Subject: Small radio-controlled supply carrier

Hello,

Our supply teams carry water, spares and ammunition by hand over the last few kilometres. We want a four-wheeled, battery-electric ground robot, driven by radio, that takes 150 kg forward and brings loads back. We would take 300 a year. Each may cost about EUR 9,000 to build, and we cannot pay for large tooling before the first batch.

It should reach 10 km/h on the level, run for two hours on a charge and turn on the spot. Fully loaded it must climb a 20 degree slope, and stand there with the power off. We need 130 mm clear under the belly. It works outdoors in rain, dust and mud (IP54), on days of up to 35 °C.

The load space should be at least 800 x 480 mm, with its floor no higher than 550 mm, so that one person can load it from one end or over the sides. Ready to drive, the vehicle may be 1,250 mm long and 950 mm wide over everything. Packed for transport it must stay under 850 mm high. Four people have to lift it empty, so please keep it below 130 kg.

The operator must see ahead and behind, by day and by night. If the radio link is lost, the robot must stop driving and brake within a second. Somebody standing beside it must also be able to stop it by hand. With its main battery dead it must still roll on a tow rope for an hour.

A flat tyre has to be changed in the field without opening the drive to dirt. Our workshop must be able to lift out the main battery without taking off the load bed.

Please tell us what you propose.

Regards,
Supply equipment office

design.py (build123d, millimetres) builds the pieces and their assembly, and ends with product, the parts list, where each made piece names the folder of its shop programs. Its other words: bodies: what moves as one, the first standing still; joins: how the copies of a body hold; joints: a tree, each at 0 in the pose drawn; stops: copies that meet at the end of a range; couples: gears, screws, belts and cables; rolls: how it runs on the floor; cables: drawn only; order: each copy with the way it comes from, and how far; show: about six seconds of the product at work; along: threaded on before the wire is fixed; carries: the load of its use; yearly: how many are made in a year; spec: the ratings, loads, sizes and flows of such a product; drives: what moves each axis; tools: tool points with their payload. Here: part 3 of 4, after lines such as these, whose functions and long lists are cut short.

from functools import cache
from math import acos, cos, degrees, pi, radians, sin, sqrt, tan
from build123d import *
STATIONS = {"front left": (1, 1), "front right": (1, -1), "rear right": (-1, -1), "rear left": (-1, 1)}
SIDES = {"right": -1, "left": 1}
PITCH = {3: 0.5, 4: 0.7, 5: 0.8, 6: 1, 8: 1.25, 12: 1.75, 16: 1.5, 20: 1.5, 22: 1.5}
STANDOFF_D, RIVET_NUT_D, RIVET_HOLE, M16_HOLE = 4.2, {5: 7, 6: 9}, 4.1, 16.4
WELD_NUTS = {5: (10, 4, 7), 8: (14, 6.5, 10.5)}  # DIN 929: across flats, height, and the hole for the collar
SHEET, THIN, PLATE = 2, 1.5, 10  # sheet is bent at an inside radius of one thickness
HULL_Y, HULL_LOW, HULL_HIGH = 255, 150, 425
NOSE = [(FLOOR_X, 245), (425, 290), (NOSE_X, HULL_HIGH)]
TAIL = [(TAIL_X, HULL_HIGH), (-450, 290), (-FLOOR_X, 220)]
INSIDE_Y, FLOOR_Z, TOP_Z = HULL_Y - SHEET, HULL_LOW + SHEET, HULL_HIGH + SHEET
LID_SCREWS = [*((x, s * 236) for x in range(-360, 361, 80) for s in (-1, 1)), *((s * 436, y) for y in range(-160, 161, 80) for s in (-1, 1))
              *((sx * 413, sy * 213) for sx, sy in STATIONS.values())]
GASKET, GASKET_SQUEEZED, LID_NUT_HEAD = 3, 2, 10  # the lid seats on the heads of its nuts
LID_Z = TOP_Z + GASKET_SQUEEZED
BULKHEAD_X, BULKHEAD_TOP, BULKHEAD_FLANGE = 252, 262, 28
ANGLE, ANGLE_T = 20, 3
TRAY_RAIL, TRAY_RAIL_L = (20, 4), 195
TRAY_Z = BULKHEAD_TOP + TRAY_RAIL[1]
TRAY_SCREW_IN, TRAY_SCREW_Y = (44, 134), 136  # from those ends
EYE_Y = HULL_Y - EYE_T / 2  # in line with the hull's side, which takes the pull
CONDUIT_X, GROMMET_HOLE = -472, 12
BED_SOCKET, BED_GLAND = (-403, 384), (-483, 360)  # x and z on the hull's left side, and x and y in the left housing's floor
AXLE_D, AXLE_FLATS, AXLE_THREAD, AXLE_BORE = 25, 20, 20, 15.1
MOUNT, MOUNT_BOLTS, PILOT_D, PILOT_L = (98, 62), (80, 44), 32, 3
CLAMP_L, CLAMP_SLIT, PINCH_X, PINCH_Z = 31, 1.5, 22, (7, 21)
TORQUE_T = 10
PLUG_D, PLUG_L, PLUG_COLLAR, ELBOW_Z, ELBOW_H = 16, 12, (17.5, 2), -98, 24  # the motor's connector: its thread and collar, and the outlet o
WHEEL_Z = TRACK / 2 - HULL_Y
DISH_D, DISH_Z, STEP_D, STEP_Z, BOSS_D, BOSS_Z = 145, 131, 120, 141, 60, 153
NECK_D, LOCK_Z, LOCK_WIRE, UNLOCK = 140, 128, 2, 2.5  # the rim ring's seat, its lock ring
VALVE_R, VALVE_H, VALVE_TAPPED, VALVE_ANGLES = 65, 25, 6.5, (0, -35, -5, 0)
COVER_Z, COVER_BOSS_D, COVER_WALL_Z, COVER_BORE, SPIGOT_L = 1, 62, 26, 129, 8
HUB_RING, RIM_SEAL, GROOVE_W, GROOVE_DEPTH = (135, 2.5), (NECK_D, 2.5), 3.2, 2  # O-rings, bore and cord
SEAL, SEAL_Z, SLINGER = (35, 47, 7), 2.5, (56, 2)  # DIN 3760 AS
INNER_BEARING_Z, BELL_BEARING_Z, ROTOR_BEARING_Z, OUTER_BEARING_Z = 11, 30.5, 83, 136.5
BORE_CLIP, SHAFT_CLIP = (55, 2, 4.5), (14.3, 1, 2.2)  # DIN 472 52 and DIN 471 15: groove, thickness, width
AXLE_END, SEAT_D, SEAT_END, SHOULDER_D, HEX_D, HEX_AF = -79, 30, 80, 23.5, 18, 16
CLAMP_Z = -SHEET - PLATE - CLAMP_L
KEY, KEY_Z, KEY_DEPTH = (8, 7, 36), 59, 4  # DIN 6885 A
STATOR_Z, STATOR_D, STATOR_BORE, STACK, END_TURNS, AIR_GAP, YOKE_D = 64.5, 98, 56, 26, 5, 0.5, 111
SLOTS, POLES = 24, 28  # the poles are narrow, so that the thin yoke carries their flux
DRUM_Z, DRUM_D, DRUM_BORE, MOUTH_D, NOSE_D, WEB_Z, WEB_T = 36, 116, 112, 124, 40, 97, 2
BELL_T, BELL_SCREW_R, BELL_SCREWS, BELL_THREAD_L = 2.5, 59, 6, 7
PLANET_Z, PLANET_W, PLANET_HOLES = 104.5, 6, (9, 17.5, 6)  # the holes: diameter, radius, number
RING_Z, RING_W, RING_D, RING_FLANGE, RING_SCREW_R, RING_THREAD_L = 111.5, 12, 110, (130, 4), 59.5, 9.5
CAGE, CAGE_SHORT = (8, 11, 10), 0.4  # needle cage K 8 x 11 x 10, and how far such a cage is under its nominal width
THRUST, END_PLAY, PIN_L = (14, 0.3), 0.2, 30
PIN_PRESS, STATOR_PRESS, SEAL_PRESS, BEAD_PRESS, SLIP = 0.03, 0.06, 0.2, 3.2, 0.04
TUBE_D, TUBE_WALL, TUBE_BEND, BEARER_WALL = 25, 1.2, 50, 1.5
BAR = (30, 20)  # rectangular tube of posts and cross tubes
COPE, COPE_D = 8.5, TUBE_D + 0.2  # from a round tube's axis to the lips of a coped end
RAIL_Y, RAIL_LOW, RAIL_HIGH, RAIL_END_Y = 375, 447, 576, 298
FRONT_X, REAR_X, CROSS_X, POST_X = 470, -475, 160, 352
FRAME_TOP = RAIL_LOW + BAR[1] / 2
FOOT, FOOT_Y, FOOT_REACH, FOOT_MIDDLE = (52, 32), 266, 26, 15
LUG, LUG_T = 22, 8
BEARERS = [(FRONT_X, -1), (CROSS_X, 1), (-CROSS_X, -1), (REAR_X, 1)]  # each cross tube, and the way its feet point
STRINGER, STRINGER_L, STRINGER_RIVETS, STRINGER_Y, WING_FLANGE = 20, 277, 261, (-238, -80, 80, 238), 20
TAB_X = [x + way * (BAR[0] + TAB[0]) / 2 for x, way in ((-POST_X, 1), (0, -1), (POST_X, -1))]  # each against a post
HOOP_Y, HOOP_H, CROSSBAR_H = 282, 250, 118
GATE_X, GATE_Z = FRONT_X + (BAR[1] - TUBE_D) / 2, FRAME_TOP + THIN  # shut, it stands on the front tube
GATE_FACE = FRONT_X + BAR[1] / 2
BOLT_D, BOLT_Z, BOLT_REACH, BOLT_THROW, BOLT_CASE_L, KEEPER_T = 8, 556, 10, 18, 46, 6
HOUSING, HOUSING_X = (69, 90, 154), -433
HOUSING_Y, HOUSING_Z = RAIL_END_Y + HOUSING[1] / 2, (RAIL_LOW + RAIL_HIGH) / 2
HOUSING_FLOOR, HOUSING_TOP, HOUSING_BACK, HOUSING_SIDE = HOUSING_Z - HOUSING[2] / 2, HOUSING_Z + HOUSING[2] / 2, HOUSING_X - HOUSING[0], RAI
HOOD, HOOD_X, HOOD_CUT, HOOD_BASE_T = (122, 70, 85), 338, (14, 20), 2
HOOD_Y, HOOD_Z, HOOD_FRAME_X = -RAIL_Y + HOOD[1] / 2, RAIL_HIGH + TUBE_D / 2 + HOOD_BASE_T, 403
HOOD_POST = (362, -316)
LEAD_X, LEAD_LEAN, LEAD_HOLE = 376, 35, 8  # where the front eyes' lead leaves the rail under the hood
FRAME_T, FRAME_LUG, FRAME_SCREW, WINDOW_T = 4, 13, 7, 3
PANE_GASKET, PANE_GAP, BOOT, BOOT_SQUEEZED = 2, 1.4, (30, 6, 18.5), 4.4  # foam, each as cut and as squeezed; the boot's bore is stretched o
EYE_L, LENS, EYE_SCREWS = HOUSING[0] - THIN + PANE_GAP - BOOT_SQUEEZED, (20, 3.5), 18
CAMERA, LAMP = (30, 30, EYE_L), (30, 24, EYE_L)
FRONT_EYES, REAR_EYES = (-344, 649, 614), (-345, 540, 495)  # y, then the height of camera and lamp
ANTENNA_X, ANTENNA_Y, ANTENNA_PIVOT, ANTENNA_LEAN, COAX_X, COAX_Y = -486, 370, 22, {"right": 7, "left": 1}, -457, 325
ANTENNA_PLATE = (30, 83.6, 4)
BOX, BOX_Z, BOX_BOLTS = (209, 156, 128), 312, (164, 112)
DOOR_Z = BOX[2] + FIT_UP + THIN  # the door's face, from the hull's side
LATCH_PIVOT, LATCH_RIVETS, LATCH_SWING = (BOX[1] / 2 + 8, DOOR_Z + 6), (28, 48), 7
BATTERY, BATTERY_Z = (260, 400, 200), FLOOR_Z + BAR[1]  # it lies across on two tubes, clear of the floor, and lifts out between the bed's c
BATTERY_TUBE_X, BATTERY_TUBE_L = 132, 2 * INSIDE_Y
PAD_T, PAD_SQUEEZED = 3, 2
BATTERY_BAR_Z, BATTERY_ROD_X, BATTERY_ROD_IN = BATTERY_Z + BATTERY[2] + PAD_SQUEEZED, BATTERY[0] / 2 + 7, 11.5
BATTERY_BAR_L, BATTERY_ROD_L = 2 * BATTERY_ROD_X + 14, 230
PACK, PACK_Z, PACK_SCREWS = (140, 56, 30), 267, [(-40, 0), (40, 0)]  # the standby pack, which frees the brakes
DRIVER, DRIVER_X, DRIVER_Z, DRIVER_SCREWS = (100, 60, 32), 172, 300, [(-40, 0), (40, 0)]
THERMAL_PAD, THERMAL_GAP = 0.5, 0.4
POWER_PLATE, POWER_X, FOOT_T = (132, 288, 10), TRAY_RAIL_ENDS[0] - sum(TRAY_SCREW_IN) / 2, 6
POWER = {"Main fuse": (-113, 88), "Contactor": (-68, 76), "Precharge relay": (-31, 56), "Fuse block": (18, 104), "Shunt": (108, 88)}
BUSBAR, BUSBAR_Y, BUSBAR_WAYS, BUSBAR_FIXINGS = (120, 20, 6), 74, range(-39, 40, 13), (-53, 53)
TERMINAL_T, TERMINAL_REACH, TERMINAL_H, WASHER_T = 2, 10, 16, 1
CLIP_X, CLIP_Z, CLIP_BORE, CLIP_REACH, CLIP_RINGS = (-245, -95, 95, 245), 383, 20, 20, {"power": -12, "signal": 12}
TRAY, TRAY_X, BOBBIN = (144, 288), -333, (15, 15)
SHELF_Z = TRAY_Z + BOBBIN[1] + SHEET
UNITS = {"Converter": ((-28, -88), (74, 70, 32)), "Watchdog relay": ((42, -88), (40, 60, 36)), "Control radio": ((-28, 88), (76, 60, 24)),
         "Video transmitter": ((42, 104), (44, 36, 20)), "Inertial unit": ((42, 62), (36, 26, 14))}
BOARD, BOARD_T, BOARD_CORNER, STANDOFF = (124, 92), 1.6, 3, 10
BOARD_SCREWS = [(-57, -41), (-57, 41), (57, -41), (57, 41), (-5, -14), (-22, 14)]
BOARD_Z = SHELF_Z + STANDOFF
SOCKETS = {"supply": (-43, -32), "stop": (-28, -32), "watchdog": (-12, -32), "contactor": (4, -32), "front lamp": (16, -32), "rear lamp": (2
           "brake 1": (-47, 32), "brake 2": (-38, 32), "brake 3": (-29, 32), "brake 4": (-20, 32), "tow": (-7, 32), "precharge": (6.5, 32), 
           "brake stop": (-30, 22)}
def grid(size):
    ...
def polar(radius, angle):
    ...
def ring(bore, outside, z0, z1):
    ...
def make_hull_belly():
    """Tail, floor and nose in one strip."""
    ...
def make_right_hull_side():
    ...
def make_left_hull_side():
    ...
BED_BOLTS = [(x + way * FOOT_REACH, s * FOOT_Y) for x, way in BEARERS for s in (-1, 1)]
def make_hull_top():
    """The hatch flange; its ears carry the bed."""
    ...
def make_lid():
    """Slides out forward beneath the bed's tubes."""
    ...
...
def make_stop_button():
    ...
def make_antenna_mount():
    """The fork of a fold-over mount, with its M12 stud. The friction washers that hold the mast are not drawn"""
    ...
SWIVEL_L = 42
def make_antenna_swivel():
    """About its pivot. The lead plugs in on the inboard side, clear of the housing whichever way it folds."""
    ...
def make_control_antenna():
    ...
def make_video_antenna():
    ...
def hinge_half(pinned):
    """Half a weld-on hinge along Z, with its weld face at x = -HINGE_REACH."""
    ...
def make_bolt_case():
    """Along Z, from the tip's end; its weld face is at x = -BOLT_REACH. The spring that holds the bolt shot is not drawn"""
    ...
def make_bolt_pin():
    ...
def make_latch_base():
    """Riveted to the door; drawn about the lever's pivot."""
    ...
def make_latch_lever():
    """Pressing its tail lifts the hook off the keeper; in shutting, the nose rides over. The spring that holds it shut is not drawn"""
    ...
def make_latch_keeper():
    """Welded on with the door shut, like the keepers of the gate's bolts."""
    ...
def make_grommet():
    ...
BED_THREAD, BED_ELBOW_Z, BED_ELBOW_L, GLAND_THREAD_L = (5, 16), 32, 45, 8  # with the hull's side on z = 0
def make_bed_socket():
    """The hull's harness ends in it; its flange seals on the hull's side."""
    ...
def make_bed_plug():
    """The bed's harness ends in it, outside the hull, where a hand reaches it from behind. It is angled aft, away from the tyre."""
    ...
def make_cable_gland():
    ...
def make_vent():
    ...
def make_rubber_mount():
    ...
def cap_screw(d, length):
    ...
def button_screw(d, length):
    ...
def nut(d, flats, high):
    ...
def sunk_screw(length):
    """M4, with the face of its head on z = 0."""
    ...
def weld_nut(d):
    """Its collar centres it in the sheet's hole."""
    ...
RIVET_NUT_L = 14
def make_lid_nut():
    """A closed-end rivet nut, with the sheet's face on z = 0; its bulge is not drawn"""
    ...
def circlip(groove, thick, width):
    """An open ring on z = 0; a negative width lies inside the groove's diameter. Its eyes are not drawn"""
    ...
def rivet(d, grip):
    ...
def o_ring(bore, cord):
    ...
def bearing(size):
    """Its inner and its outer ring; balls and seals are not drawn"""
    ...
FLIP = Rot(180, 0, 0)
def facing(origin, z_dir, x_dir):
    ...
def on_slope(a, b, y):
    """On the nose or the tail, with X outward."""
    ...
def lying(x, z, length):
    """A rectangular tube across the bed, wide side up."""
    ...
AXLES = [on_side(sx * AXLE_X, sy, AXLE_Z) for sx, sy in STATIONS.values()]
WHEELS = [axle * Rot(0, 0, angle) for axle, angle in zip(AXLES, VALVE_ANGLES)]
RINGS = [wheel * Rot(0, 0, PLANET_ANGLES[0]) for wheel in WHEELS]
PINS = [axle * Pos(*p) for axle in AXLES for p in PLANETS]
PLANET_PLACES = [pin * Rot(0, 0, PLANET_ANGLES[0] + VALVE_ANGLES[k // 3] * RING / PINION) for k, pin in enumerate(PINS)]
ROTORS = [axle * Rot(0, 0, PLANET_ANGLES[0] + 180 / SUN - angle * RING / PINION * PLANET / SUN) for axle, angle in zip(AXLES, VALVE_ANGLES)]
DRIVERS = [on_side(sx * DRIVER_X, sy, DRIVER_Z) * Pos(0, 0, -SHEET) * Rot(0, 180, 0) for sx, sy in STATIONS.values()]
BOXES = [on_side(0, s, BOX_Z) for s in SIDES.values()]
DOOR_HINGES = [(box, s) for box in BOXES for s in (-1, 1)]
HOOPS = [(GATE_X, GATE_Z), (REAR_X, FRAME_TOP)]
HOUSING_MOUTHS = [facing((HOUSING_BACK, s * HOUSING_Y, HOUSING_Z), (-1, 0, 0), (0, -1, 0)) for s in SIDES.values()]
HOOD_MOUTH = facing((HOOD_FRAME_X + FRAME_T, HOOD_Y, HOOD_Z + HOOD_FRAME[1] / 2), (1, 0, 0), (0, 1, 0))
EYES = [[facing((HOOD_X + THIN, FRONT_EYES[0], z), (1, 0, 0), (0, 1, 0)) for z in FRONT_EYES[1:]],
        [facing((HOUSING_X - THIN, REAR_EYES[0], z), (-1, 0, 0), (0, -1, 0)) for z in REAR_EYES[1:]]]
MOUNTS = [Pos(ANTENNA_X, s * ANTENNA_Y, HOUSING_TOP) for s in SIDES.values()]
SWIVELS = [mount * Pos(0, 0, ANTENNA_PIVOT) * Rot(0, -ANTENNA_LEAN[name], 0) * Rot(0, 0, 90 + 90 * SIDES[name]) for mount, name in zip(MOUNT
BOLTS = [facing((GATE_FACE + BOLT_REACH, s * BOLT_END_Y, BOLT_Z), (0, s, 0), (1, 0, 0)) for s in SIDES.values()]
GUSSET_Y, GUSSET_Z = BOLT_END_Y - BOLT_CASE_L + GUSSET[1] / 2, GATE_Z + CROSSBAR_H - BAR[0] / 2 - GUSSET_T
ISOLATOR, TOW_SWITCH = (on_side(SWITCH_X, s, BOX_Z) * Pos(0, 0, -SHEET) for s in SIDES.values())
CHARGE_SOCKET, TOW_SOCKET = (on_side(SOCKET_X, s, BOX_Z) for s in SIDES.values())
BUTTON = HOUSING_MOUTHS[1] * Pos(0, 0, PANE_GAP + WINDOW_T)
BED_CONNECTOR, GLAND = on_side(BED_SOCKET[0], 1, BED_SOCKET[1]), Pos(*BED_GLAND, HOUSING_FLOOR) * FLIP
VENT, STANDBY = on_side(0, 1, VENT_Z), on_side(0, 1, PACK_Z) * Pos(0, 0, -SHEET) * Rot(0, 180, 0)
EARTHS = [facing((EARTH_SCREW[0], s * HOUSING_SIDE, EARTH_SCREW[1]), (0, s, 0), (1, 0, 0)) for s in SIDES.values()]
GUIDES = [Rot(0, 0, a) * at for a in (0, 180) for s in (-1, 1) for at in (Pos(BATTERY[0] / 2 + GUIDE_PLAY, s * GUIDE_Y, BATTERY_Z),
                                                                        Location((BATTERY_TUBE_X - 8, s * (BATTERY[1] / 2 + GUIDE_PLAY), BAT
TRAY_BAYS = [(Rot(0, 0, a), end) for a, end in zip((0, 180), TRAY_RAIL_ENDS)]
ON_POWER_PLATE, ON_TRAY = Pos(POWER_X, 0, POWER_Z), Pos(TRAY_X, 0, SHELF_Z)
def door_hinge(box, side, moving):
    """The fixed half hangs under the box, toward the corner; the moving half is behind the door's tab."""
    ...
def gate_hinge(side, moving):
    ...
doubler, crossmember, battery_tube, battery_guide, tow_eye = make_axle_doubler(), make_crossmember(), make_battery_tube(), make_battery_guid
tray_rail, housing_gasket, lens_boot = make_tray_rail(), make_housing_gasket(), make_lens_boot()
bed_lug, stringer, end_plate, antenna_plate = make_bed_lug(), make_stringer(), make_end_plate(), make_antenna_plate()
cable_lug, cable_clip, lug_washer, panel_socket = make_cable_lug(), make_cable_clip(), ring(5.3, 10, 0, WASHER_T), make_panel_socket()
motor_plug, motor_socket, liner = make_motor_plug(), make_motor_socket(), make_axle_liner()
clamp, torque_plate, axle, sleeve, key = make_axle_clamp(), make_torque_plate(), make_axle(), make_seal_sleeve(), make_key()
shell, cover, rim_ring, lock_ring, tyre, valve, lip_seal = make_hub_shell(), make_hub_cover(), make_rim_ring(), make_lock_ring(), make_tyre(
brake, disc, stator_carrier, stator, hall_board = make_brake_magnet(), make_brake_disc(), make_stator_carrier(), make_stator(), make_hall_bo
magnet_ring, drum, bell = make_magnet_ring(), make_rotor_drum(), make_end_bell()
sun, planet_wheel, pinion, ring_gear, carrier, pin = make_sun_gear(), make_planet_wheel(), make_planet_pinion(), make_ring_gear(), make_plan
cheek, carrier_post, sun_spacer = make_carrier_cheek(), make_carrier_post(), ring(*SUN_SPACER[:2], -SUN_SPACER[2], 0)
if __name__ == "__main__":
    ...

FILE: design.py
    cage, thrust_washer = ring(CAGE[0], CAGE[1] - SLIP, CAGE_SHORT / 2, CAGE[2] - CAGE_SHORT / 2), ring(CAGE[0] + 0.1, THRUST[0], 0, THRUST[1])
    bore_clip, shaft_clip = circlip(*BORE_CLIP[:2], -BORE_CLIP[2]), circlip(*SHAFT_CLIP)
    rail, post, cross_tube, foot, tab = make_rail(), make_post(), make_cross_tube(), make_bed_foot(), make_lashing_tab()
    hoop, crossbar, upright, bolt_keeper, housing_frame = make_hoop(), make_crossbar(), make_upright(), make_bolt_keeper(), make_housing_frame()
    hinge_socket, hinge_pin, bolt_case, bolt_pin, bolt_gusset = hinge_half(False), hinge_half(True), make_bolt_case(), make_bolt_pin(), make_bolt_gusset()
    side_box, door, latch_base, latch_lever, latch_keeper = make_side_box(), make_box_door(), make_latch_base(), make_latch_lever(), make_latch_keeper()
    driver, thermal_pad, rubber_mount, camera, lamp = make_motor_controller(), make_thermal_pad(), make_rubber_mount(), eye(CAMERA), eye(LAMP)
    antenna_mount, swivel, cap, grommet = make_antenna_mount(), make_antenna_swivel(), make_rail_cap(), make_grommet()
    m8x50, m8x40, m8x20, m8x12, m5x30, m5x20, m5x16_cap = (cap_screw(*size) for size in ((8, 50), (8, 40), (8, 20), (8, 12), (5, 30), (5, 20), (5, 16)))
    m6x12, m5x16, m5x12, m5x8, m4x8, m3x8 = (button_screw(*size) for size in ((6, 12), (5, 16), (5, 12), (5, 8), (4, 8), (3, 8)))
    axle_nut, antenna_nut, panel_nut, m16_nut, m6_nut, m5_nut = nut(AXLE_THREAD, 30, 24), nut(12, 18, 6), nut(22, 27, 5), nut(16, 20, 5), nut(6, 10, 7), nut(5, 8, 4.7)
    lid_nut, rivet_nut, standoff = make_lid_nut(), ring(6, RIVET_NUT_D[6], -RIVET_NUT_L, 0), ring(3, STANDOFF_D, 0, STANDOFF + SHEET)
    box_nut, tray_nut, box_seal, m4x12 = weld_nut(8), weld_nut(5), ring(8, 14, 0, 1), sunk_screw(12)
    hub_o_ring, rim_o_ring, axle_o_ring, solid_rivet = o_ring(*HUB_RING), o_ring(*RIM_SEAL), o_ring(AXLE_D, 2), rivet(4, THIN + SHEET)
    battery_rod = Solid.make_cylinder(6 / 2, BATTERY_ROD_L, Plane.XY.offset(-BATTERY_ROD_L))
    assembly = Compound(children=[
        Location() * make_hull_belly(),  # Hull belly-1
        Location((0, -INSIDE_Y, 0), (90, 0, 0)) * make_right_hull_side(),  # Right hull side-1
        Location((0, HULL_Y, 0), (90, 0, 0)) * make_left_hull_side(),  # Left hull side-1
        Pos(0, 0, HULL_HIGH) * make_hull_top(),  # Hull top-1
        *[at * Pos(0, 0, -SHEET - PLATE) * doubler for at in AXLES],  # Axle doubler
        *[Rot(0, 0, a) * Pos(BULKHEAD_X, 0, FLOOR_Z) * Rot(0, 0, 180) * crossmember for a in (0, 180)],  # Crossmember
        *[Rot(0, 0, a) * lying(BATTERY_TUBE_X, FLOOR_Z + BAR[1] / 2, BATTERY_TUBE_L) * battery_tube for a in (0, 180)],  # Battery tube
        *[at * battery_guide for at in GUIDES],  # Battery guide
        *[turn * Pos(end, s * TRAY_SCREW_Y, BULKHEAD_TOP + TRAY_RAIL[1] / 2) * tray_rail for s in (1, -1) for turn, end in TRAY_BAYS],  # Tray rail
        *[turn * Pos(end - x, s * TRAY_SCREW_Y, BULKHEAD_TOP) * FLIP * tray_nut for s in (1, -1) for turn, end in TRAY_BAYS for x in TRAY_SCREW_IN],  # Tray nut
        *[at * tow_eye for at in (on_slope(*NOSE[1:], -EYE_Y), on_slope(*TAIL[:2], EYE_Y))],  # Tow eye
        *[Pos(*p, HULL_HIGH - LUG_T) * bed_lug for p in BED_BOLTS],  # Bed lug
        *[Pos(*p, TOP_Z) * lid_nut for p in LID_SCREWS],  # Lid nut
        Pos(0, 0, TOP_Z) * make_lid_gasket(),  # Lid gasket-1
        Pos(0, 0, LID_Z) * make_lid(),  # Lid-1
        *[Pos(*p, LID_Z + THIN) * m5x12 for p in LID_SCREWS],  # Lid screw

        *[at * Pos(0, 0, CLAMP_Z) * clamp for at in AXLES],  # Axle clamp
        *[at * Pos(PINCH_X, MOUNT[1] / 2, CLAMP_Z + z) * Rot(-90, 0, 0) * m8x50 for at in AXLES for z in PINCH_Z],  # Pinch screw
        *[at * Pos(0, 0, CLAMP_Z - TORQUE_T) * torque_plate for at in AXLES],  # Torque plate
        *[at * Pos(*p, CLAMP_Z) * FLIP * m8x40 for at in AXLES for p in SOLID_BOLTS],  # Clamp screw
        *[at * Pos(*p, CLAMP_Z - TORQUE_T) * FLIP * m8x50 for at in AXLES for p in JAW_BOLTS],  # Torque screw
        *[at * Pos(0, 0, CLAMP_Z - TORQUE_T) * FLIP * axle_nut for at in AXLES],  # Axle locknut
        *[at * axle for at in AXLES],  # Axle
        *[at * liner for at in AXLES],  # Axle liner
        *[at * motor_plug for at in AXLES],  # Motor plug
        *[at * motor_socket for at in AXLES],  # Motor socket
        *[at * sleeve for at in AXLES],  # Seal sleeve
        *[at * Pos(0, 0, 0.8) * axle_o_ring for at in AXLES],  # Axle O-ring
        *[at * Pos(0, 0, KEY_Z) * key for at in AXLES],  # Key
        *[at * brake for at in AXLES],  # Brake magnet
        *[at * disc for at in ROTORS],  # Brake disc
        *[at * stator_carrier for at in AXLES],  # Stator carrier
        *[at * stator for at in AXLES],  # Stator
        *[at * hall_board for at in AXLES],  # Hall sensor board
        *[at * magnet_ring for at in ROTORS],  # Rotor
        *[at * drum for at in ROTORS],  # Rotor drum
        *[at * bell for at in ROTORS],  # End bell
        *[at * Pos(*p, DRUM_Z - BELL_T) * FLIP * m3x8 for at in ROTORS for p in BELL_HOLES],  # Bell screw
        *[at * Pos(0, 0, ROTOR_BEARING_Z) * bearing("6804")[0] for at in AXLES],  # Rotor bearing inner ring
        *[at * Pos(0, 0, ROTOR_BEARING_Z) * bearing("6804")[1] for at in AXLES],  # Rotor bearing outer ring
        *[at * Pos(0, 0, BELL_BEARING_Z) * bearing("6807")[0] for at in AXLES],  # Bell bearing inner ring
        *[at * Pos(0, 0, BELL_BEARING_Z) * bearing("6807")[1] for at in AXLES],  # Bell bearing outer ring
        *[at * sun for at in ROTORS],  # Sun gear
        *[at * Pos(0, 0, CARRIER_Z) * sun_spacer for at in AXLES],  # Sun spacer
        *[at * planet_wheel for at in PLANET_PLACES],  # Planet wheel
        *[at * pinion for at in PLANET_PLACES],  # Planet pinion
        *[at * Pos(0, 0, PLANET_Z + k * CAGE[2]) * cage for at in PINS for k in (0, 1)],  # Needle cage
        *[at * Pos(0, 0, (CHEEK_Z + ARM_END) / 2) * pin for at in PINS],  # Planet pin
        *[at * Pos(0, 0, z) * thrust_washer for at in PINS for z in (PINION_END, CHEEK_END)],  # Thrust washer
        *[at * Pos(0, 0, CARRIER_Z) * carrier for at in AXLES],  # Planet carrier
        *[at * Pos(*p, CHEEK_END) * carrier_post for at in AXLES for p in SPACERS],  # Carrier post
        *[at * Pos(0, 0, CHEEK_Z) * cheek for at in AXLES],  # Carrier cheek
        *[at * Pos(*p, ARM_END) * m5x30 for at in AXLES for p in SPACERS],  # Carrier screw
        *[at * Pos(0, 0, CARRIER_END) * shaft_clip for at in AXLES],  # Carrier circlip
        *[at * ring_gear for at in RINGS],  # Ring gear

        *[at * Pos(*p, RING_Z) * FLIP * m4x12 for at in WHEELS for p in RING_HOLES],  # Ring screw
        *[at * Pos(0, 0, INNER_BEARING_Z) * bearing("6205")[0] for at in AXLES],  # Main bearing inner ring
        *[at * Pos(0, 0, INNER_BEARING_Z) * bearing("6205")[1] for at in AXLES],  # Main bearing outer ring
        *[at * Pos(0, 0, OUTER_BEARING_Z) * bearing("6202")[0] for at in AXLES],  # Boss bearing inner ring
        *[at * Pos(0, 0, OUTER_BEARING_Z) * bearing("6202")[1] for at in AXLES],  # Boss bearing outer ring
        *[at * shell for at in WHEELS],  # Hub shell
        *[at * cover for at in WHEELS],  # Hub cover
        *[at * Pos(0, 0, GROOVE_Z + GROOVE_W / 2) * hub_o_ring for at in WHEELS],  # Hub O-ring
        *[at * Pos(0, 0, INNER_BEARING_END) * bore_clip for at in WHEELS],  # Bearing circlip
        *[at * Pos(0, 0, SEAL_Z) * lip_seal for at in WHEELS],  # Lip seal
        *[at * Pos(*p, COVER_WALL_Z) * FLIP * m5x16_cap for at in WHEELS for p in HUB_HOLES],  # Cover screw
        *[at * rim_ring for at in WHEELS],  # Rim ring
        *[at * Pos(0, 0, RIM_GROOVE[1] + GROOVE_W / 2) * rim_o_ring for at in WHEELS],  # Rim O-ring
        *[at * Pos(0, 0, LOCK_Z) * lock_ring for at in WHEELS],  # Lock ring
        *[at * Pos(0, 0, WHEEL_Z) * Rot(0, 0, 90) * tyre for at in AXLES],  # Tyre
        *[at * Pos(VALVE_R, 0, DISH_Z) * valve for at in WHEELS],  # Valve

        *[Pos(0, 0, z) * turn * rail for z, turn in ((RAIL_LOW, Location()), (RAIL_LOW, FLIP), (RAIL_HIGH, FLIP))],  # Rail
        Pos(0, 0, RAIL_HIGH) * make_conduit_rail(),  # Conduit rail-1
        *[lying(x, RAIL_LOW, CROSS_L) * cross_tube for x in (CROSS_X, -CROSS_X)],  # Cross tube
        lying(FRONT_X, RAIL_LOW, FRONT_L) * make_front_tube(),  # Front tube-1
        lying(REAR_X, RAIL_LOW, REAR_L) * make_rear_tube(),  # Rear tube-1
        *[facing((FRONT_X, s * RAIL_END_Y, RAIL_LOW), (0, -s, 0), (1, 0, 0)) * end_plate for s in SIDES.values()],  # End plate
        *[Pos(x + way * FOOT_REACH, s * FOOT_Y, TOP_Z) * Rot(0, 0, 90 - 90 * way) * foot for x, way in BEARERS for s in (-1, 1)],  # Bed foot
        Pos(0, 0, FRAME_TOP) * make_right_wing_plate(),  # Right wing plate-1
        Pos(0, 0, FRAME_TOP) * make_left_wing_plate(),  # Left wing plate-1
        *[Pos(x, s * RAIL_Y, RAIL_LOW + COPE) * post for s in SIDES.values() for x in (-POST_X, 0, POST_X)],  # Post
        *[Location((FRONT_X, s * CORNER_POST_Y, RAIL_LOW + COPE), (0, 0, 90)) * post for s in SIDES.values()],  # Post
        *[Location((x, s * RAIL_Y, RAIL_LOW + TUBE_D / 2), (90, 0, 0)) * tab for s in SIDES.values() for x in TAB_X],  # Lashing tab
        *[facing((FRONT_X, s * RAIL_END_Y, RAIL_HIGH), (0, -s, 0), (1, 0, 0)) * cap for s in SIDES.values()],  # Rail cap
        *[Pos(GATE_X, s * HOOP_Y, GATE_Z - THIN) * cap for s in SIDES.values()],  # Rail cap
        *[facing((x, 0, z), (1, 0, 0), (0, 1, 0)) * hoop for x, z in HOOPS],  # Hoop
        *[facing((x, -CROSSBAR_L / 2, z + CROSSBAR_H), (0, 1, 0), (0, 0, 1)) * crossbar for x, z in HOOPS],  # Crossbar
        *[Location((x, 0, z + CROSSBAR_H + BAR[0] / 2), (0, 0, 90)) * upright for x, z in HOOPS],  # Upright
        *[gate_hinge(s, False) * hinge_socket for s in SIDES.values()],  # Hinge socket
        *[door_hinge(box, s, False) * hinge_socket for box, s in DOOR_HINGES],  # Hinge socket
        *[gate_hinge(s, True) * hinge_pin for s in SIDES.values()],  # Hinge pin
        *[door_hinge(box, s, True) * hinge_pin for box, s in DOOR_HINGES],  # Hinge pin
        *[at * bolt_case for at in BOLTS],  # Gate bolt case
        *[at * bolt_pin for at in BOLTS],  # Gate bolt
        *[Pos(GATE_FACE, s * GUSSET_Y, GUSSET_Z) * bolt_gusset for s in SIDES.values()],  # Bolt gusset
        *[Location((GATE_FACE, s * (RAIL_END_Y + 4 + KEEPER_T / 2), BOLT_Z), (90, 0, 0)) * bolt_keeper for s in SIDES.values()],  # Bolt keeper
        Location() * make_right_housing(),  # Right housing-1
        Location() * make_left_housing(),  # Left housing-1
        *[Pos(ANTENNA_PLATE_X, s * HOUSING_Y, HOUSING_TOP - THIN - ANTENNA_PLATE[2] / 2) * turn * antenna_plate for s, turn in ((-1, Location()), (1, FLIP))],  # Antenna plate
        *[at * Pos(0, 0, -FRAME_T) * housing_frame for at in HOUSING_MOUTHS],  # Housing frame
        Location((*HOOD_POST, FRAME_TOP + THIN), (0, 0, 90)) * make_hood_post(),  # Hood post-1
        Pos(0, 0, HOOD_Z - HOOD_BASE_T) * make_hood_base(),  # Hood base-1
        Location() * make_hood(),  # Hood-1
        Location((0, HOOD_INNER + THIN, 0), (90, 0, 0)) * make_hood_cheek(),  # Hood cheek-1
        HOOD_MOUTH * Pos(0, 0, -FRAME_T) * make_hood_frame(),  # Hood frame-1
        *[Pos(*p, TOP_Z + PLATE) * m8x20 for p in BED_BOLTS],  # Bed bolt
        *[Pos(*p, FRAME_TOP) * rivet_nut for p in DECK_SCREWS],  # Rivet nut
        *[Pos(s * BATTERY_ROD_X, 0, BATTERY_Z) * rivet_nut for s in (1, -1)],  # Rivet nut
        Pos(0, 0, FRAME_TOP) * make_deck(),  # Deck-1
        *[facing((x - STRINGER_L / 2, y, FRAME_TOP - STRINGER / 2), (1, 0, 0), (0, 1, 0)) * stringer for x, y in STRINGERS],  # Stringer
        *[Pos(*p, FRAME_TOP + SHEET) * solid_rivet for p in DECK_RIVETS],  # Deck rivet
        *[Pos(*p, FRAME_TOP + SHEET) * m6x12 for p in DECK_SCREWS],  # Deck screw

        *[at * side_box for at in BOXES],  # Side box
        *[at * Pos(0, 0, DOOR_Z) * Rot(0, 180, 0) * door for at in BOXES],  # Box door
        *[at * Pos(0, *LATCH_PIVOT) * latch_base for at in BOXES],  # Latch base
        *[at * Pos(0, *LATCH_PIVOT) * latch_lever for at in BOXES],  # Latch lever
        *[at * Pos(0, y, DOOR_Z + 2) * solid_rivet for at in BOXES for y in LATCH_RIVETS],  # Latch rivet
        *[at * Pos(0, BOX[1] / 2, LATCH_PIVOT[1] - 27.8) * latch_keeper for at in BOXES],  # Latch keeper
        *[at * Pos(*p, -SHEET - 1) * box_seal for at in BOXES for p in grid(BOX_BOLTS)],  # Bonded seal
        *[at * Pos(*p, -SHEET - 1) * FLIP * m8x12 for at in BOXES for p in grid(BOX_BOLTS)],  # Box bolt
        *[at * Pos(*p, THIN) * box_nut for at in BOXES for p in grid(BOX_BOLTS)],  # Box nut

        Pos(0, 0, BATTERY_Z) * make_battery(),  # Battery-1
        Pos(0, 0, BATTERY_BAR_Z - PAD_T) * make_battery_pad(),  # Battery pad-1
        facing((0, BATTERY_ROD_IN, BATTERY_BAR_Z), (-1, 0, 0), (0, -1, 0)) * make_battery_bar(),  # Battery bar-1
        *[Pos(s * BATTERY_ROD_X, 0, BATTERY_Z - RIVET_NUT_L + BATTERY_ROD_L) * battery_rod for s in (1, -1)],  # Battery rod
        *[Pos(s * BATTERY_ROD_X, 0, BATTERY_BAR_Z + ANGLE_T) * m6_nut for s in (1, -1)],  # Bar nut
        STANDBY * make_standby_pack(),  # Standby pack-1
        *[STANDBY * Pos(*p, -SHEET) * FLIP * m5x12 for p in PACK_SCREWS],  # Pack screw
        *[facing((x, s * INSIDE_Y, CLIP_Z), (s, 0, 0), (0, -s, 0)) * cable_clip for s in SIDES.values() for x in CLIP_X],  # Cable clip
        *[at * thermal_pad for at in DRIVERS],  # Thermal pad
        *[at * Pos(0, 0, THERMAL_GAP) * driver for at in DRIVERS],  # Motor controller
        *[at * Pos(*p, -SHEET) * FLIP * m5x12 for at in DRIVERS for p in DRIVER_SCREWS],  # Controller screw
        Pos(POWER_X, 0, TRAY_Z) * make_power_plate(),  # Power plate-1
        ON_POWER_PLATE * Pos(0, POWER["Main fuse"][0]) * power_part("Main fuse"),  # Main fuse-1
        ON_POWER_PLATE * Pos(0, POWER["Contactor"][0]) * power_part("Contactor"),  # Contactor-1
        ON_POWER_PLATE * Pos(0, POWER["Precharge relay"][0]) * power_part("Precharge relay"),  # Precharge relay-1
        ON_POWER_PLATE * Pos(0, POWER["Fuse block"][0]) * power_part("Fuse block"),  # Fuse block-1
        ON_POWER_PLATE * Pos(0, POWER["Shunt"][0]) * power_part("Shunt"),  # Shunt-1
        ON_POWER_PLATE * Pos(0, BUSBAR_Y) * make_busbar(),  # Busbar-1
        *[ON_POWER_PLATE * Pos(*p, FOOT_T) * m5x16 for p in POWER_SCREWS],  # Power screw
        *[ON_POWER_PLATE * Pos(x, BUSBAR_Y, BUSBAR[2]) * cable_lug for x in BUSBAR_WAYS],  # Cable lug
        *[ON_POWER_PLATE * Pos(x, BUSBAR_Y, BUSBAR[2] + TERMINAL_T) * lug_washer for x in BUSBAR_WAYS],  # Lug washer
        *[ON_POWER_PLATE * Pos(x, BUSBAR_Y, BUSBAR[2] + TERMINAL_T + WASHER_T) * m5x8 for x in BUSBAR_WAYS],  # Busbar screw
        *[ON_POWER_PLATE * Pos(*p) * m5x20 for p in POWER_FIXINGS],  # Plate screw
        *[ON_TRAY * Pos(*p, TRAY_Z - SHELF_Z) * rubber_mount for p in TRAY_FIXINGS],  # Rubber mount
        ON_TRAY * Pos(0, 0, -SHEET) * make_electronics_tray(),  # Electronics tray-1
        *[ON_TRAY * Pos(*p) * m5x8 for p in TRAY_FIXINGS],  # Tray screw
        ON_TRAY * Pos(*UNITS["Converter"][0]) * tray_unit("Converter"),  # Converter-1
        ON_TRAY * Pos(*UNITS["Watchdog relay"][0]) * tray_unit("Watchdog relay"),  # Watchdog relay-1
        ON_TRAY * Pos(*UNITS["Control radio"][0]) * tray_unit("Control radio"),  # Control radio-1
        ON_TRAY * Pos(*UNITS["Video transmitter"][0]) * tray_unit("Video transmitter"),  # Video transmitter-1
        ON_TRAY * Pos(*UNITS["Inertial unit"][0]) * tray_unit("Inertial unit"),  # Inertial unit-1
        *[ON_TRAY * Pos(*p, -SHEET) * FLIP * m4x8 for p in UNIT_SCREWS],  # Unit screw
        *[ON_TRAY * Pos(*p, -SHEET) * standoff for p in BOARD_SCREWS],  # Standoff
        Pos(TRAY_X, 0, BOARD_Z) * make_controller_board(),  # Controller board-1
        *[Pos(TRAY_X, 0, BOARD_Z + BOARD_T) * Pos(*p) * m3x8 for p in BOARD_SCREWS],  # Board screw
        ISOLATOR * make_isolator(),  # Isolator-1
        CHARGE_SOCKET * panel_socket,  # Charge socket-1
        TOW_SWITCH * make_tow_switch(),  # Tow switch-1
        TOW_SOCKET * panel_socket,  # Tow socket-1
        BUTTON * make_stop_button(),  # Stop button-1
        *[at * panel_nut for switch, socket_ in ((ISOLATOR, CHARGE_SOCKET), (TOW_SWITCH, TOW_SOCKET)) for at in (switch * Pos(0, 0, SHEET), socket_ * Pos(0, 0, -SHEET) * FLIP)],  # Panel nut
        BUTTON * Pos(0, 0, -WINDOW_T) * FLIP * panel_nut,  # Panel nut-5
        BED_CONNECTOR * make_bed_socket(),  # Bed socket-1
        BED_CONNECTOR * Pos(0, 0, -SHEET) * FLIP * panel_nut,  # Panel nut-6
        BED_CONNECTOR * make_bed_plug(),  # Bed plug-1
        VENT * make_vent(),  # Vent-1
        GLAND * make_cable_gland(),  # Cable gland-1
        *[at * Pos(0, 0, -wall) * FLIP * m16_nut for at, wall in ((VENT, SHEET), (GLAND, THIN))],  # Gland nut
        *[Pos(COAX_X, s * COAX_Y, HOUSING_TOP - SHEET) * grommet for s in SIDES.values()],  # Grommet
        *[facing((CONDUIT_X, s * RAIL_END_Y, RAIL_LOW), (0, s, 0), (1, 0, 0)) * grommet for s in SIDES.values()],  # Grommet
        facing((HOUSING_X, -RAIL_Y, RAIL_HIGH), (-1, 0, 0), (0, 1, 0)) * grommet,  # Grommet-5
        *[pair[0] * camera for pair in EYES],  # Camera
        *[pair[1] * lamp for pair in EYES],  # Lamp
        *[at * Pos(s * EYE_SCREWS / 2, 0, -THIN) * FLIP * m4x8 for pair in EYES for at in pair for s in (-1, 1)],  # Camera screw
        *[at * Pos(0, 0, EYE_L) * lens_boot for pair in EYES for at in pair],  # Lens boot
        HOOD_MOUTH * make_hood_gasket(),  # Hood gasket-1
        *[at * housing_gasket for at in HOUSING_MOUTHS],  # Housing gasket
        HOOD_MOUTH * Pos(0, 0, PANE_GAP) * make_front_window(),  # Front window-1
        HOUSING_MOUTHS[0] * Pos(0, 0, PANE_GAP) * make_rear_window(),  # Rear window-1
        HOUSING_MOUTHS[1] * Pos(0, 0, PANE_GAP) * make_button_cover(),  # Button cover-1
        *[HOOD_MOUTH * Pos(*p, PANE_GAP + WINDOW_T) * m4x8 for p in frame_screws(HOOD_FRAME)],  # Window screw
        *[at * Pos(*p, PANE_GAP + WINDOW_T) * m4x8 for at in HOUSING_MOUTHS for p in frame_screws(HOUSING_FRAME)],  # Window screw
        *[at * antenna_mount for at in MOUNTS],  # Antenna mount
        *[at * Pos(0, 0, -THIN - ANTENNA_PLATE[2]) * FLIP * antenna_nut for at in MOUNTS],  # Antenna nut
        *[at * m5x8 for at in EARTHS],  # Earth screw
        *[at * Pos(0, 0, -THIN) * FLIP * m5_nut for at in EARTHS],  # Earth nut
        *[at * swivel for at in SWIVELS],  # Antenna swivel
        SWIVELS[0] * Pos(0, 0, SWIVEL_L) * make_control_antenna(),  # Control antenna-1
        SWIVELS[1] * Pos(0, 0, SWIVEL_L) * make_video_antenna(),  # Video antenna-1
    ])


# ================================================================ harness
def spot(place, *point):
    return (place * Pos(*point)).position


def cable(d, colour, *corners, end="hull"):
    """A cable from corner to corner, each turned at a radius of nearly four diameters; end is the body that its last plug is on."""
    points = [Vector(p) for p in corners]
    ways = [(b - a).normalized() for a, b in zip(points, points[1:])]
    through = [(points[0], ways[0])]
    for point, before, after in zip(points[1:], ways, ways[1:]):
        lead = 3.7 * d * tan(radians(before.get_angle(after)) / 2)
        through += [(point - before * lead, before), (point + after * lead, after)]
    through.append((points[-1], ways[-1]))
    on = ["hull"] * (len(through) - 1) + [end]
    return {"d": d, "finish": f"{colour} rubber", "through": [[body, [round(v, 2) for v in p], [round(v, 3) for v in way]] for body, (p, way) in zip(on, through)]}


def over(a, b, z, *lane):
    """Up from one terminal, along a lane of (x, y) points at height z, and down onto another."""
    return [a, (a.X, a.Y, z), *((x, y, z) for x, y in lane), (b.X, b.Y, z), b]


def stud(name, k):
    return spot(ON_POWER_PLATE * Pos(0, POWER[name][0]), *POWER_BODIES[name][3][k], POWER_BODIES[name][2] + STUD_H)


def fuse(name):
    return stud("Fuse block", list(FUSE_STUDS).index(name))


def lug(k):
    return spot(ON_POWER_PLATE, BUSBAR_WAYS[k], BUSBAR_Y + TERMINAL_REACH, BUSBAR[2] + TERMINAL_H)


def port(wheel, name):
    return spot(DRIVERS[wheel], DRIVER_PORTS[name], DRIVER[1] / 2 + 5, THERMAL_GAP + DRIVER[2] / 2)


def socket(name):
    return Vector(TRAY_X + SOCKETS[name][0], SOCKETS[name][1], BOARD_Z + BOARD_T)


def jack(name, x):
    return spot(ON_TRAY * Pos(*UNITS[name][0]), x, 0, UNITS[name][1][2] + 4)


def battery_post(name):
    return Vector(*BATTERY_POSTS[name], BATTERY_Z + BATTERY[2] + POST_H)


def isolator_stud(x):
    return spot(ISOLATOR, x, 24 + STUD_H, -28)


def clipped(side, ring, d, angle, *ends):
    """A lane through the clips of one side, clear of the battery: its height, then its two ends. angle is the cable's seat in the ring, from the wall upward."""
    out, up = polar((CLIP_BORE - d) / 2 - 0.3, angle)
    return CLIP_Z + CLIP_RINGS[ring] + up, *((x, side * (INSIDE_Y - CLIP_REACH + out)) for x in ends)


def to_motor(wheel, d, colour, start, angle, turn_z, end_r, *lane):
    """Two leads: from a terminal in the hull to the motor's socket, and from its plug down the axle's bore and out of the slot."""
    at, (x, y) = AXLES[wheel], polar(LEAD_R, angle)
    return (cable(d, colour, *over(start, spot(at, x, ELBOW_H, ELBOW_Z + y), *lane)),
            cable(d, colour, spot(at, x, y, AXLE_END + PLUG_L), spot(at, x, y, turn_z), spot(at, x, end_r, turn_z)))


def from_socket(at, across, end, *lane):
    return [spot(at, across, 0, -28), *over(spot(at, across, 0, -43), end, *lane)]


def tow_terminal(name):
    return spot(TOW_SWITCH, TOW_TERMINALS[name], 15, -CLIP_REACH)


def pack_terminal(side):
    return spot(STANDBY, side * (PACK[0] / 2 - 8), PACK[1] / 2, CLIP_REACH)


def feed(wheel, angle):
    """The lane of a motor controller's supply: those in front need no clips."""
    sx, sy = list(STATIONS.values())[wheel]
    return (LOW_LANE + 4,) if sx > 0 else clipped(sy, "power", 4.5, angle, LANE_X, -INNER_LANE_X)


def to_bed_socket(start, angle):
    """Up from a terminal, and into the back of the bed's socket; angle is the lead's place in it."""
    near, end = (spot(BED_CONNECTOR, *polar(6, angle), z) for z in (-60, -28))
    return [start, (start.X, start.Y, end.Z), near, end]


def bed_harness():
    """All the bed's leads in one sleeve, from the plug to the gland; its two bends give the slack for unplugging."""
    outlet = spot(BED_CONNECTOR, BED_ELBOW_L, 0, BED_ELBOW_Z)
    return [outlet, (BED_GLAND[0], outlet.Y, outlet.Z), (*BED_GLAND, outlet.Z - 10), spot(GLAND, 0, 0, -GLAND_THREAD_L)]


def from_gland(across, z, *lane):
    """Up from the gland in the left housing, as far as z."""
    start = spot(GLAND, *across, -GLAND_THREAD_L)
    return [start, (start.X, start.Y, z), *lane]


def to_right_housing(angle, y, *end):
    """Over and down into the rear tube, past its rivet nuts, and out of its far end to y; angle is the lead's place in the grommets."""
    dx, dz = polar(2.1, angle)
    x, z, aside = CONDUIT_X + dx, RAIL_LOW + dz, 6
    tube = [(x, RAIL_END_Y - 20, z), (x + aside, RAIL_END_Y - 60, z), (x + aside, 60 - RAIL_END_Y, z), (x, 20 - RAIL_END_Y, z)]
    return from_gland((dx, 1.5 + dz / 2), z + 30, (x, COAX_Y, z + 30), (x, COAX_Y, z), *tube, (x, -y, z), *end)


def to_front_eyes():
    """Through the right housing, inside the upper rail, and out of its hole into the hood."""
    turn = Vector(LEAD_X, -RAIL_Y, RAIL_HIGH) - LEAD_WAY * 4
    lamp = turn + LEAD_WAY * ((FRONT_EYES[2] - LAMP[1] / 2 - turn.Z) / LEAD_WAY.Z)
    return to_right_housing(210, RAIL_Y, (CONDUIT_X, -RAIL_Y, RAIL_HIGH), (0, -RAIL_Y, RAIL_HIGH), turn, lamp)


def between_eyes(x, eyes):
    """From a lamp on to its camera."""
    y = eyes[0] + CAMERA[0] / 2
    return [(x, y, eyes[2]), (x, y + 12, eyes[2]), (x, y + 12, eyes[1]), (x, y, eyes[1])]


def to_antenna(k):
    """The loop above the housing lets the antenna fold."""
    side, plug, out = list(SIDES.values())[k], spot(SWIVELS[k], 0, 13, SWIVEL_L - 5), spot(SWIVELS[k], 0, 35, SWIVEL_L - 5)
    loop = [(COAX_X, side * COAX_Y, plug.Z + 30), (out.X, out.Y, plug.Z + 30), out, plug]
    if side < 0:
        return to_right_housing(90, RAIL_END_Y + 10, (COAX_X, -COAX_Y, RAIL_LOW + 2), *loop)
    return from_gland((2.5, -2), RAIL_LOW + 38, (COAX_X, COAX_Y, RAIL_LOW + 50), *loop)


LOW_LANE, LANE, HIGH_LANE = 350, 385, 414
LANE_X, INNER_LANE_X = CLIP_X[-1] + 32, CLIP_X[-2] + 7
BUSBAR_LUGS = (4, 3, 2, 1)
PHASES, LEAD_R = {"U": ("yellow", 162), "V": ("green", 90), "W": ("blue", 18)}, 3  # each one's colour, and its place in the axle's liner

# Supply rails
#   51.2 V, 150 A: battery, main fuse, isolator, contactor; back by busbar and shunt; 16 mm2, and so are the three links to the fuse block. Every thinner lead starts at a fuse of its size.
#   51.2 V, 40 A to each motor controller: fuse block and busbar; 6 mm2.
#   51.2 V, 1 A for precharging: the precharge relay bridges the contactor through its PTC resistor, between two 5 A ways; 1.5 mm2.
#   58.4 V, 20 A for charging: socket, the fuse block's 25 A way, main fuse, battery; back by shunt and busbar; 4 mm2. It works with the isolator open.
#   12 V, 10 A: the converter, fed ahead of the contactor by a 5 A way; 1.5 mm2. It charges the standby pack, and supplies the controller board, where each lead that leaves has a resettable fuse.
#   12 V safe, 2.5 A: behind the stop button's first contact and the watchdog relay; the four brakes, and, behind tow switch and the button's second contact too, the coils of contactor and precharge relay.
#   12 V for towing, 2 A: from the standby pack or the tow socket. The tow switch puts either onto the brakes, past all electronics, and keeps the contactor open.
#   In every position of the tow switch the brakes' feed passes the stop button's third contact: striking the button applies them, in tow as well.
#   3.3 V, 0.1 A: the board's regulator, for its processor and CAN transceiver.
# Drivers and inputs
#   Each motor: its controller, by three phases of 4 mm2; Hall sensors and thermistor: that controller; brake: the board, by way of tow switch and stop button. All pass the motor's plug and run down the axle.
#   Once the brakes are off, the board holds them by pulses at half their voltage, 1.5 W each.
#   Contactor and precharge relay: an output of the board each. Controllers, shunt and inertial unit: one CAN bus from the board. Control radio: the board's serial port.
#   Stop button: the board's stop socket, by two channels, and its brake stop socket. Cameras: the video transmitter, whose input the board selects. Lamps: the board. Each antenna: its radio, by a 50 ohm lead.
#   What is on the bed parts from the hull at one plug on the hull's left side, and runs inside the bed's tubes; each camera shares one lead with its lamp.
# The leads at 12 V have two cores or more. The plugs on board and units, and the lugs on studs, are not drawn
cables = [
    cable(7, "red", *over(battery_post("plus"), stud("Main fuse", 0), HIGH_LANE)),
    cable(7, "red", *over(stud("Main fuse", 1), isolator_stud(13), *clipped(-1, "power", 7, 130, LANE_X, 86))),
    cable(7, "red", *over(isolator_stud(-13), stud("Contactor", 0), *clipped(-1, "power", 7, 60, 62, LANE_X))),
    cable(7, "red", *over(stud("Contactor", 1), fuse("contactor"), LANE - 20)),
    cable(7, "red", *over(stud("Contactor", 0), fuse("isolator"), LANE - 20)),
    cable(7, "red", *over(stud("Main fuse", 1), fuse("main fuse"), LANE)),
    cable(7, "black", *over(battery_post("minus"), stud("Shunt", 1), HIGH_LANE)),
    cable(7, "black", *over(stud("Shunt", 0), lug(6), LOW_LANE - 10)),
    cable(2.5, "red", *over(fuse("precharge in"), stud("Precharge relay", 0), LOW_LANE - 20)),
    cable(2.5, "red", *over(stud("Precharge relay", 1), fuse("precharge out"), LOW_LANE - 20)),
    cable(2.5, "red", *over(fuse("converter"), jack("Converter", 24), *clipped(1, "power", 2.5, 130, LANE_X, -LANE_X))),
    cable(2.5, "black", *over(lug(0), jack("Converter", 12), *clipped(1, "power", 2.5, 100, LANE_X, -LANE_X))),
    cable(4, "black", *over(jack("Converter", -24), socket("supply"), LOW_LANE)),
    cable(4, "red", *from_socket(CHARGE_SOCKET, -4, fuse("charge"), *clipped(-1, "power", 4, 350, 0, LANE_X))),
    cable(4, "black", *from_socket(CHARGE_SOCKET, 4, lug(5), *clipped(-1, "power", 4, 315, 0, LANE_X))),
    cable(4, "black", *over(jack("Converter", -12), pack_terminal(-1), *clipped(1, "power", 4, 290, -LANE_X, CLIP_X[1] + 10))),
    cable(3, "black", *over(pack_terminal(1), tow_terminal("pack"), LOW_LANE - 5)),
    cable(3, "black", *from_socket(TOW_SOCKET, 0, tow_terminal("socket"), LOW_LANE - 5)),
    cable(5, "grey", *over(socket("tow"), tow_terminal("board"), *clipped(1, "power", 5, 20, -LANE_X, 0))),
    *[lead for k, (sx, sy) in enumerate(STATIONS.values()) for lead in (
        cable(4.5, "red", *over(fuse(f"motor {k + 1}"), port(k, "plus"), *feed(k, 190))),
        cable(4.5, "black", *over(lug(BUSBAR_LUGS[k]), port(k, "minus"), *feed(k, 230))),
        *(half for name, (colour, angle) in PHASES.items() for half in to_motor(k, 3.4, colour, port(k, name), angle, STATOR_Z - 2.1, 33, LOW_LANE)),
        *to_motor(k, 3, "grey", port(k, "hall"), 234, BRAKE_END + 1.7, 34, LOW_LANE - 3),
        *to_motor(k, 2.5, "black", socket(f"brake {k + 1}"), 306, BRAKE_END + 1.7, 25.5, *(clipped(sy, "signal", 2.5, 180, -LANE_X, LANE_X) if sx > 0 else (LOW_LANE + 8,))))],
    cable(3, "violet", *over(socket("can"), jack("Inertial unit", -8), LOW_LANE - 5)),
    cable(3, "violet", *over(jack("Inertial unit", 8), port(3, "can in"), LOW_LANE + 4)),
    cable(3, "violet", *over(port(3, "can out"), port(0, "can in"), *clipped(1, "signal", 3, 300, -INNER_LANE_X, INNER_LANE_X))),
    cable(3, "violet", *over(port(0, "can out"), stud("Shunt", 2), LOW_LANE + 9)),
    cable(3, "violet", *over(stud("Shunt", 2), port(1, "can in"), LOW_LANE + 9)),
    cable(3, "violet", *over(port(1, "can out"), port(2, "can in"), *clipped(-1, "signal", 3, 300, INNER_LANE_X, -INNER_LANE_X))),
    cable(3, "black", *over(socket("contactor"), stud("Contactor", 2), *clipped(-1, "signal", 3, 220, -LANE_X, LANE_X))),

    cable(3, "orange", *over(socket("precharge"), stud("Precharge relay", 2), *clipped(-1, "signal", 3, 110, -LANE_X, LANE_X))),
    cable(4, "grey", *over(socket("watchdog"), jack("Watchdog relay", 0), LOW_LANE)),
    cable(3, "grey", *over(socket("radio"), jack("Control radio", 24), LOW_LANE - 5)),
    cable(3, "black", *over(socket("video"), jack("Video transmitter", 13), LOW_LANE)),
    cable(4, "yellow", *to_bed_socket(socket("stop"), 180)),
    cable(3, "yellow", *to_bed_socket(socket("brake stop"), 225)),
    *(cable(2.8, "black", *to_bed_socket(start, angle)) for start, angle in ((jack("Video transmitter", -13), 270), (jack("Control radio", -24), 315))),
    *(cable(2.5, "black", *to_bed_socket(start, 45 * k)) for k, start in enumerate((jack("Video transmitter", -4), jack("Video transmitter", 4), socket("rear lamp"), socket("front lamp")))),
    cable(9, "black", *bed_harness()),
    cable(4.5, "yellow", *from_gland((-2, -2), RAIL_LOW + 20, *(spot(BUTTON, 0, -below, 8 - BUTTON_BODY[1]) for below in (BUTTON_BODY[0] + 4, BUTTON_BODY[0] / 2)))),
    cable(3.5, "black", *to_right_housing(330, -REAR_EYES[0], (CONDUIT_X, REAR_EYES[0], REAR_EYES[2] - LAMP[1] / 2))),
    cable(3.5, "black", *to_front_eyes()),
    cable(2.5, "black", *between_eyes(HOUSING_X - 12, REAR_EYES)),
    cable(2.5, "black", *between_eyes(HOOD_X + 12, FRONT_EYES)),
    cable(2.8, "black", *to_antenna(0), end="right antenna"),
    cable(2.8, "black", *to_antenna(1), end="left antenna"),
]

# ================================================================ the product
OLIVE, BLACK, ZINC = "#62622f paint", "#1c1d1c plastic", "zinc steel"
STEEL, ALLOY, CASE_STEEL = "mild steel S235", "alloy steel 42CrMo4", "case-hardening steel 16MnCr5"
AL_SHEET, AL_BAR = "aluminium 5052-H32", "aluminium 6061-T6"
GATE_OPEN, DOOR_OPEN = 186, 202.9  # where each meets its stop
ANTENNA_FOLD = 85  # either way from upright


def made(material, finish, *names):
    return {name: {"folder": name.lower().replace(" ", "_"), "material": material, "finish": finish} for name in names}


def bought(what, *names, **more):
    return {name: {"bought": what, **more} for name in names}


def thread(d, start, end, male=False):
    return {"male": male, "d": d, "pitch": PITCH[d], "from": list(start), "to": list(end)}


def tapped(d, places, z0, z1):
    return [thread(d, (*p, z0), (*p, z1)) for p in places]


def copies(name, count, first=1):
    return [f"{name}-{first + k}" for k in range(count)]


def each(name, count, n):
    """The copies that belong to the nth wheel, box or housing."""
    return copies(name, count, (n - 1) * count + 1)


def put(names, way, travel):
    return {"put": [names] if isinstance(names, str) else names, "from": list(way), "travel": travel}


def by_hatch(names, *moves):
    """Comes down through the hatch; the moves lead from its place to beneath it."""
    return {"put": [names] if isinstance(names, str) else names, "path": [*map(list, moves), [0, 0, HULL_HIGH - HULL_LOW + 20]]}


def group(name, *steps):
    return {"group": name, "steps": list(steps)}


def first(*names):
    return {"put": list(names)}


UP, DOWN, FORE, AFT, LEFT, RIGHT = (0, 0, 1), (0, 0, -1), (1, 0, 0), (-1, 0, 0), (0, 1, 0), (0, -1, 0)
MOTOR = f"frameless outer-rotor BLDC motor 48 V 750 W, 98 x 26, {SLOTS} slots, {POLES} poles, 6 N m rated, 14 N m peak, 1600 rpm, class H, with Hall sensor encoder and thermistor"
BRAKE = "spring-applied single-disc brake 10 N m, 12 V 6 W, hollow, 100 x 19"
pieces = {
    **made(STEEL, OLIVE, "Hull belly", "Right hull side", "Left hull side", "Hull top", "Axle doubler", "Crossmember", "Battery tube", "Battery guide", "Tray rail", "Tow eye", "Bed lug",
           "Rail", "Conduit rail", "Rail cap", "Cross tube", "Front tube", "Rear tube", "End plate", "Bed foot", "Right wing plate", "Left wing plate", "Post", "Lashing tab", "Hoop", "Crossbar", "Upright",
           "Bolt keeper", "Bolt gusset", "Right housing", "Left housing", "Housing frame", "Antenna plate", "Hood post", "Hood base", "Hood", "Hood cheek", "Hood frame", "Side box", "Box door"),
    **made(AL_SHEET, OLIVE, "Lid", "Deck", "Button cover"),
    **made("aluminium A356", OLIVE, "Hub shell"),
    **made(AL_BAR, OLIVE, "Hub cover", "Rim ring"),
    **made(AL_BAR, "aluminium", "Axle clamp", "Stator carrier"),
    **made(AL_BAR, "black anodised aluminium", "Rotor drum", "End bell"),
    **made(AL_SHEET, "aluminium", "Electronics tray"),
    **made("aluminium 6063-T6", "aluminium", "Stringer", "Battery bar"),
    **made(ALLOY, "blackened steel", "Axle"),
    **made(ALLOY, "steel", "Planet carrier", "Carrier cheek"),
    **made("free-cutting steel 11SMnPb30", "steel", "Carrier post"),
    **made(CASE_STEEL, "steel", "Sun gear", "Planet wheel", "Planet pinion", "Ring gear"),
    **made("copper", "copper", "Axle liner"),
    **made("wear steel 450 HB", ZINC, "Torque plate"),
    **made("stainless steel 420", "stainless steel", "Seal sleeve"),
    **made("foam", "black rubber", "Lid gasket", "Battery pad", "Hood gasket", "Housing gasket", "Lens boot"),
    **made("PC", "clear", "Front window", "Rear window"),
    **made("phenolic laminate", "brown plastic", "Power plate"),
    **made("copper", "tin", "Busbar"),
    **made("FR4", "green plastic", "Controller board"),
    **bought("tubeless knobby tyre 380 x 122 on a 6 inch rim", "Tyre", finish="#3b3c3f rubber", material="rubber NR", grams=2200),
    **bought("screw-in Schrader valve M5 with cap and sealing ring", "Valve", finish=OLIVE, material="brass", grams=8, threads=[thread(5, (0, 0, 0), (0, 0, -5), True)]),
    **bought(MOTOR, "Stator", finish="copper", material="steel", grams=1100),
    **bought(MOTOR, "Hall sensor board", finish="green plastic", material="FR4", grams=5),
    **bought(MOTOR, "Rotor", finish="steel", material="steel", grams=370),
    **bought(BRAKE, "Brake magnet", finish="blackened steel", material="steel", grams=700),
    **bought(BRAKE, "Brake disc", finish="brown plastic", material="steel", grams=60),
    # All bearings are sealed on both sides (2RS); the wheel's two have C3 play, for their tight outer rings, and the rotor's two FKM seals and a grease for 150 C.
    **bought("BEARING 6205", "Main bearing inner ring", "Main bearing outer ring"),
    **bought("BEARING 6202", "Boss bearing inner ring", "Boss bearing outer ring"),
    **bought("BEARING 6804", "Rotor bearing inner ring", "Rotor bearing outer ring"),
    **bought("ball bearing 6807 2RS, 35 x 47 x 7", "Bell bearing inner ring", "Bell bearing outer ring", finish="steel", material="steel", grams=15),
    **bought("needle cage K 8 x 11 x 10", "Needle cage", finish="steel", material="steel", grams=2),
    **bought("hardened shim ring DIN 988 8 x 14 x 0.3", "Thrust washer", finish="steel", material="steel", grams=0.3),
    **bought("dowel pin ISO 8734 A 8 x 30, hardened through to 60 HRC and ground", "Planet pin", finish="steel", material="bearing steel 100Cr6", grams=12),
    **bought("sintered bronze bush ISO 2795 18 x 24 x 12", "Sun spacer", finish="bronze", material="sintered bronze", grams=16),
    **bought("circlip DIN 472 52 x 2", "Bearing circlip", finish="blackened steel", material="spring steel", grams=8, flexible=True),
    **bought("circlip DIN 471 15 x 1", "Carrier circlip", finish="blackened steel", material="spring steel", grams=1, flexible=True),
    **bought("round wire snap ring 138 x 2, stainless", "Lock ring", finish="stainless steel", material="stainless spring steel 301", grams=11, flexible=True),
    **bought("double-lip shaft seal DIN 3760 AS 35 x 47 x 7", "Lip seal", finish="black rubber", material="rubber NBR", grams=10),
    **bought("ORING 135x2.5", "Hub O-ring"),
    **bought("ORING 140x2.5", "Rim O-ring"),
    **bought("ORING 25x2", "Axle O-ring"),
    **bought("parallel key DIN 6885 A 8 x 7 x 36", "Key", finish="steel", material="steel", grams=15),
    **bought("ISO4762 M8x50 with thread lock", "Pinch screw", "Torque screw"),
    **bought("ISO4762 M8x40 with thread lock", "Clamp screw"),
    **bought("ISO4762 M8x20 with thread lock", "Bed bolt", finish="stainless steel"),
    **bought("ISO4762 M8x12 with thread lock", "Box bolt", finish="stainless steel"),
    **bought("bonded sealing washer M8, steel with an NBR lip", "Bonded seal", finish=ZINC, material="steel", grams=1),
    **bought(f"ROD M6x{BATTERY_ROD_L} with locking nylon patch", "Battery rod", finish=ZINC),
    **bought("ISO7040 M6", "Bar nut"),
    **bought("ISO7089 M5", "Lug washer", finish="stainless steel"),
    **bought("ISO4762 M5x30 with thread lock", "Carrier screw"),
    **bought("ISO4762 M5x20 with thread lock", "Plate screw", finish="stainless steel"),
    **bought("ISO4762 M5x16 with thread lock", "Cover screw", finish="stainless steel"),
    **bought("ISO10642 M4x12 with thread lock", "Ring screw"),
    **bought("ISO7380 M3x8 with thread lock", "Bell screw", "Board screw"),
    **bought("ISO7380 M6x12 with locking nylon patch", "Deck screw", finish="stainless steel"),
    **bought("ISO7380 M5x16 with thread lock", "Power screw", finish="stainless steel"),
    **bought("ISO7380 M5x12 with locking nylon patch", "Lid screw", "Pack screw", finish="stainless steel"),
    **bought("ISO7380 M5x12 with thread lock", "Controller screw", finish="stainless steel"),
    **bought("ISO7380 M5x8 with thread lock", "Tray screw", "Busbar screw", "Earth screw", finish="stainless steel"),
    **bought("ISO4032 M5", "Earth nut", finish="stainless steel"),
    **bought("ISO7380 M4x8 with thread lock", "Unit screw", "Camera screw", finish="stainless steel"),
    **bought("ISO7380 M4x8 with locking nylon patch", "Window screw", finish="stainless steel"),
    **bought("weld nut DIN 929 M5", "Tray nut", finish=OLIVE, material=STEEL, grams=2, threads=tapped(5, [(0, 0)], 0, WELD_NUTS[5][1])),
    **bought("weld nut DIN 929 M8", "Box nut", finish=OLIVE, material=STEEL, grams=6, threads=tapped(8, [(0, 0)], 0, WELD_NUTS[8][1])),
    **bought("ISO10511 M20x1.5", "Axle locknut"),  # tightened to 60 N m: the axle is hollow under its thread
    **bought("ISO4035 M12 with thread lock", "Antenna nut"),
    **bought("closed-end rivet nut M5 with a seal under its head", "Lid nut", finish=ZINC, material="steel", grams=3, threads=tapped(5, [(0, 0)], GASKET_SQUEEZED, -RIVET_NUT_L)),
    **bought(f"STANDOFF M3x{STANDOFF + SHEET}", "Standoff"),
    **bought("RIVET 4x3.5", "Latch rivet", "Deck rivet"),
    **bought("keyed motor plug M16, IP67, 3 contacts of 45 A and 8 for signals", "Motor plug", finish=BLACK, material="PA6", grams=12,
             threads=[thread(PLUG_D, (0, 0, AXLE_END - PLUG_L), (0, 0, AXLE_END - PLUG_COLLAR[1]), True)]),
    **bought("keyed angled motor socket M16, 3 contacts of 45 A and 8 for signals", "Motor socket", finish=BLACK, material="PA6", grams=20, threads=tapped(PLUG_D, [(0, 0)], AXLE_END - PLUG_COLLAR[1], AXLE_END - PLUG_L)),
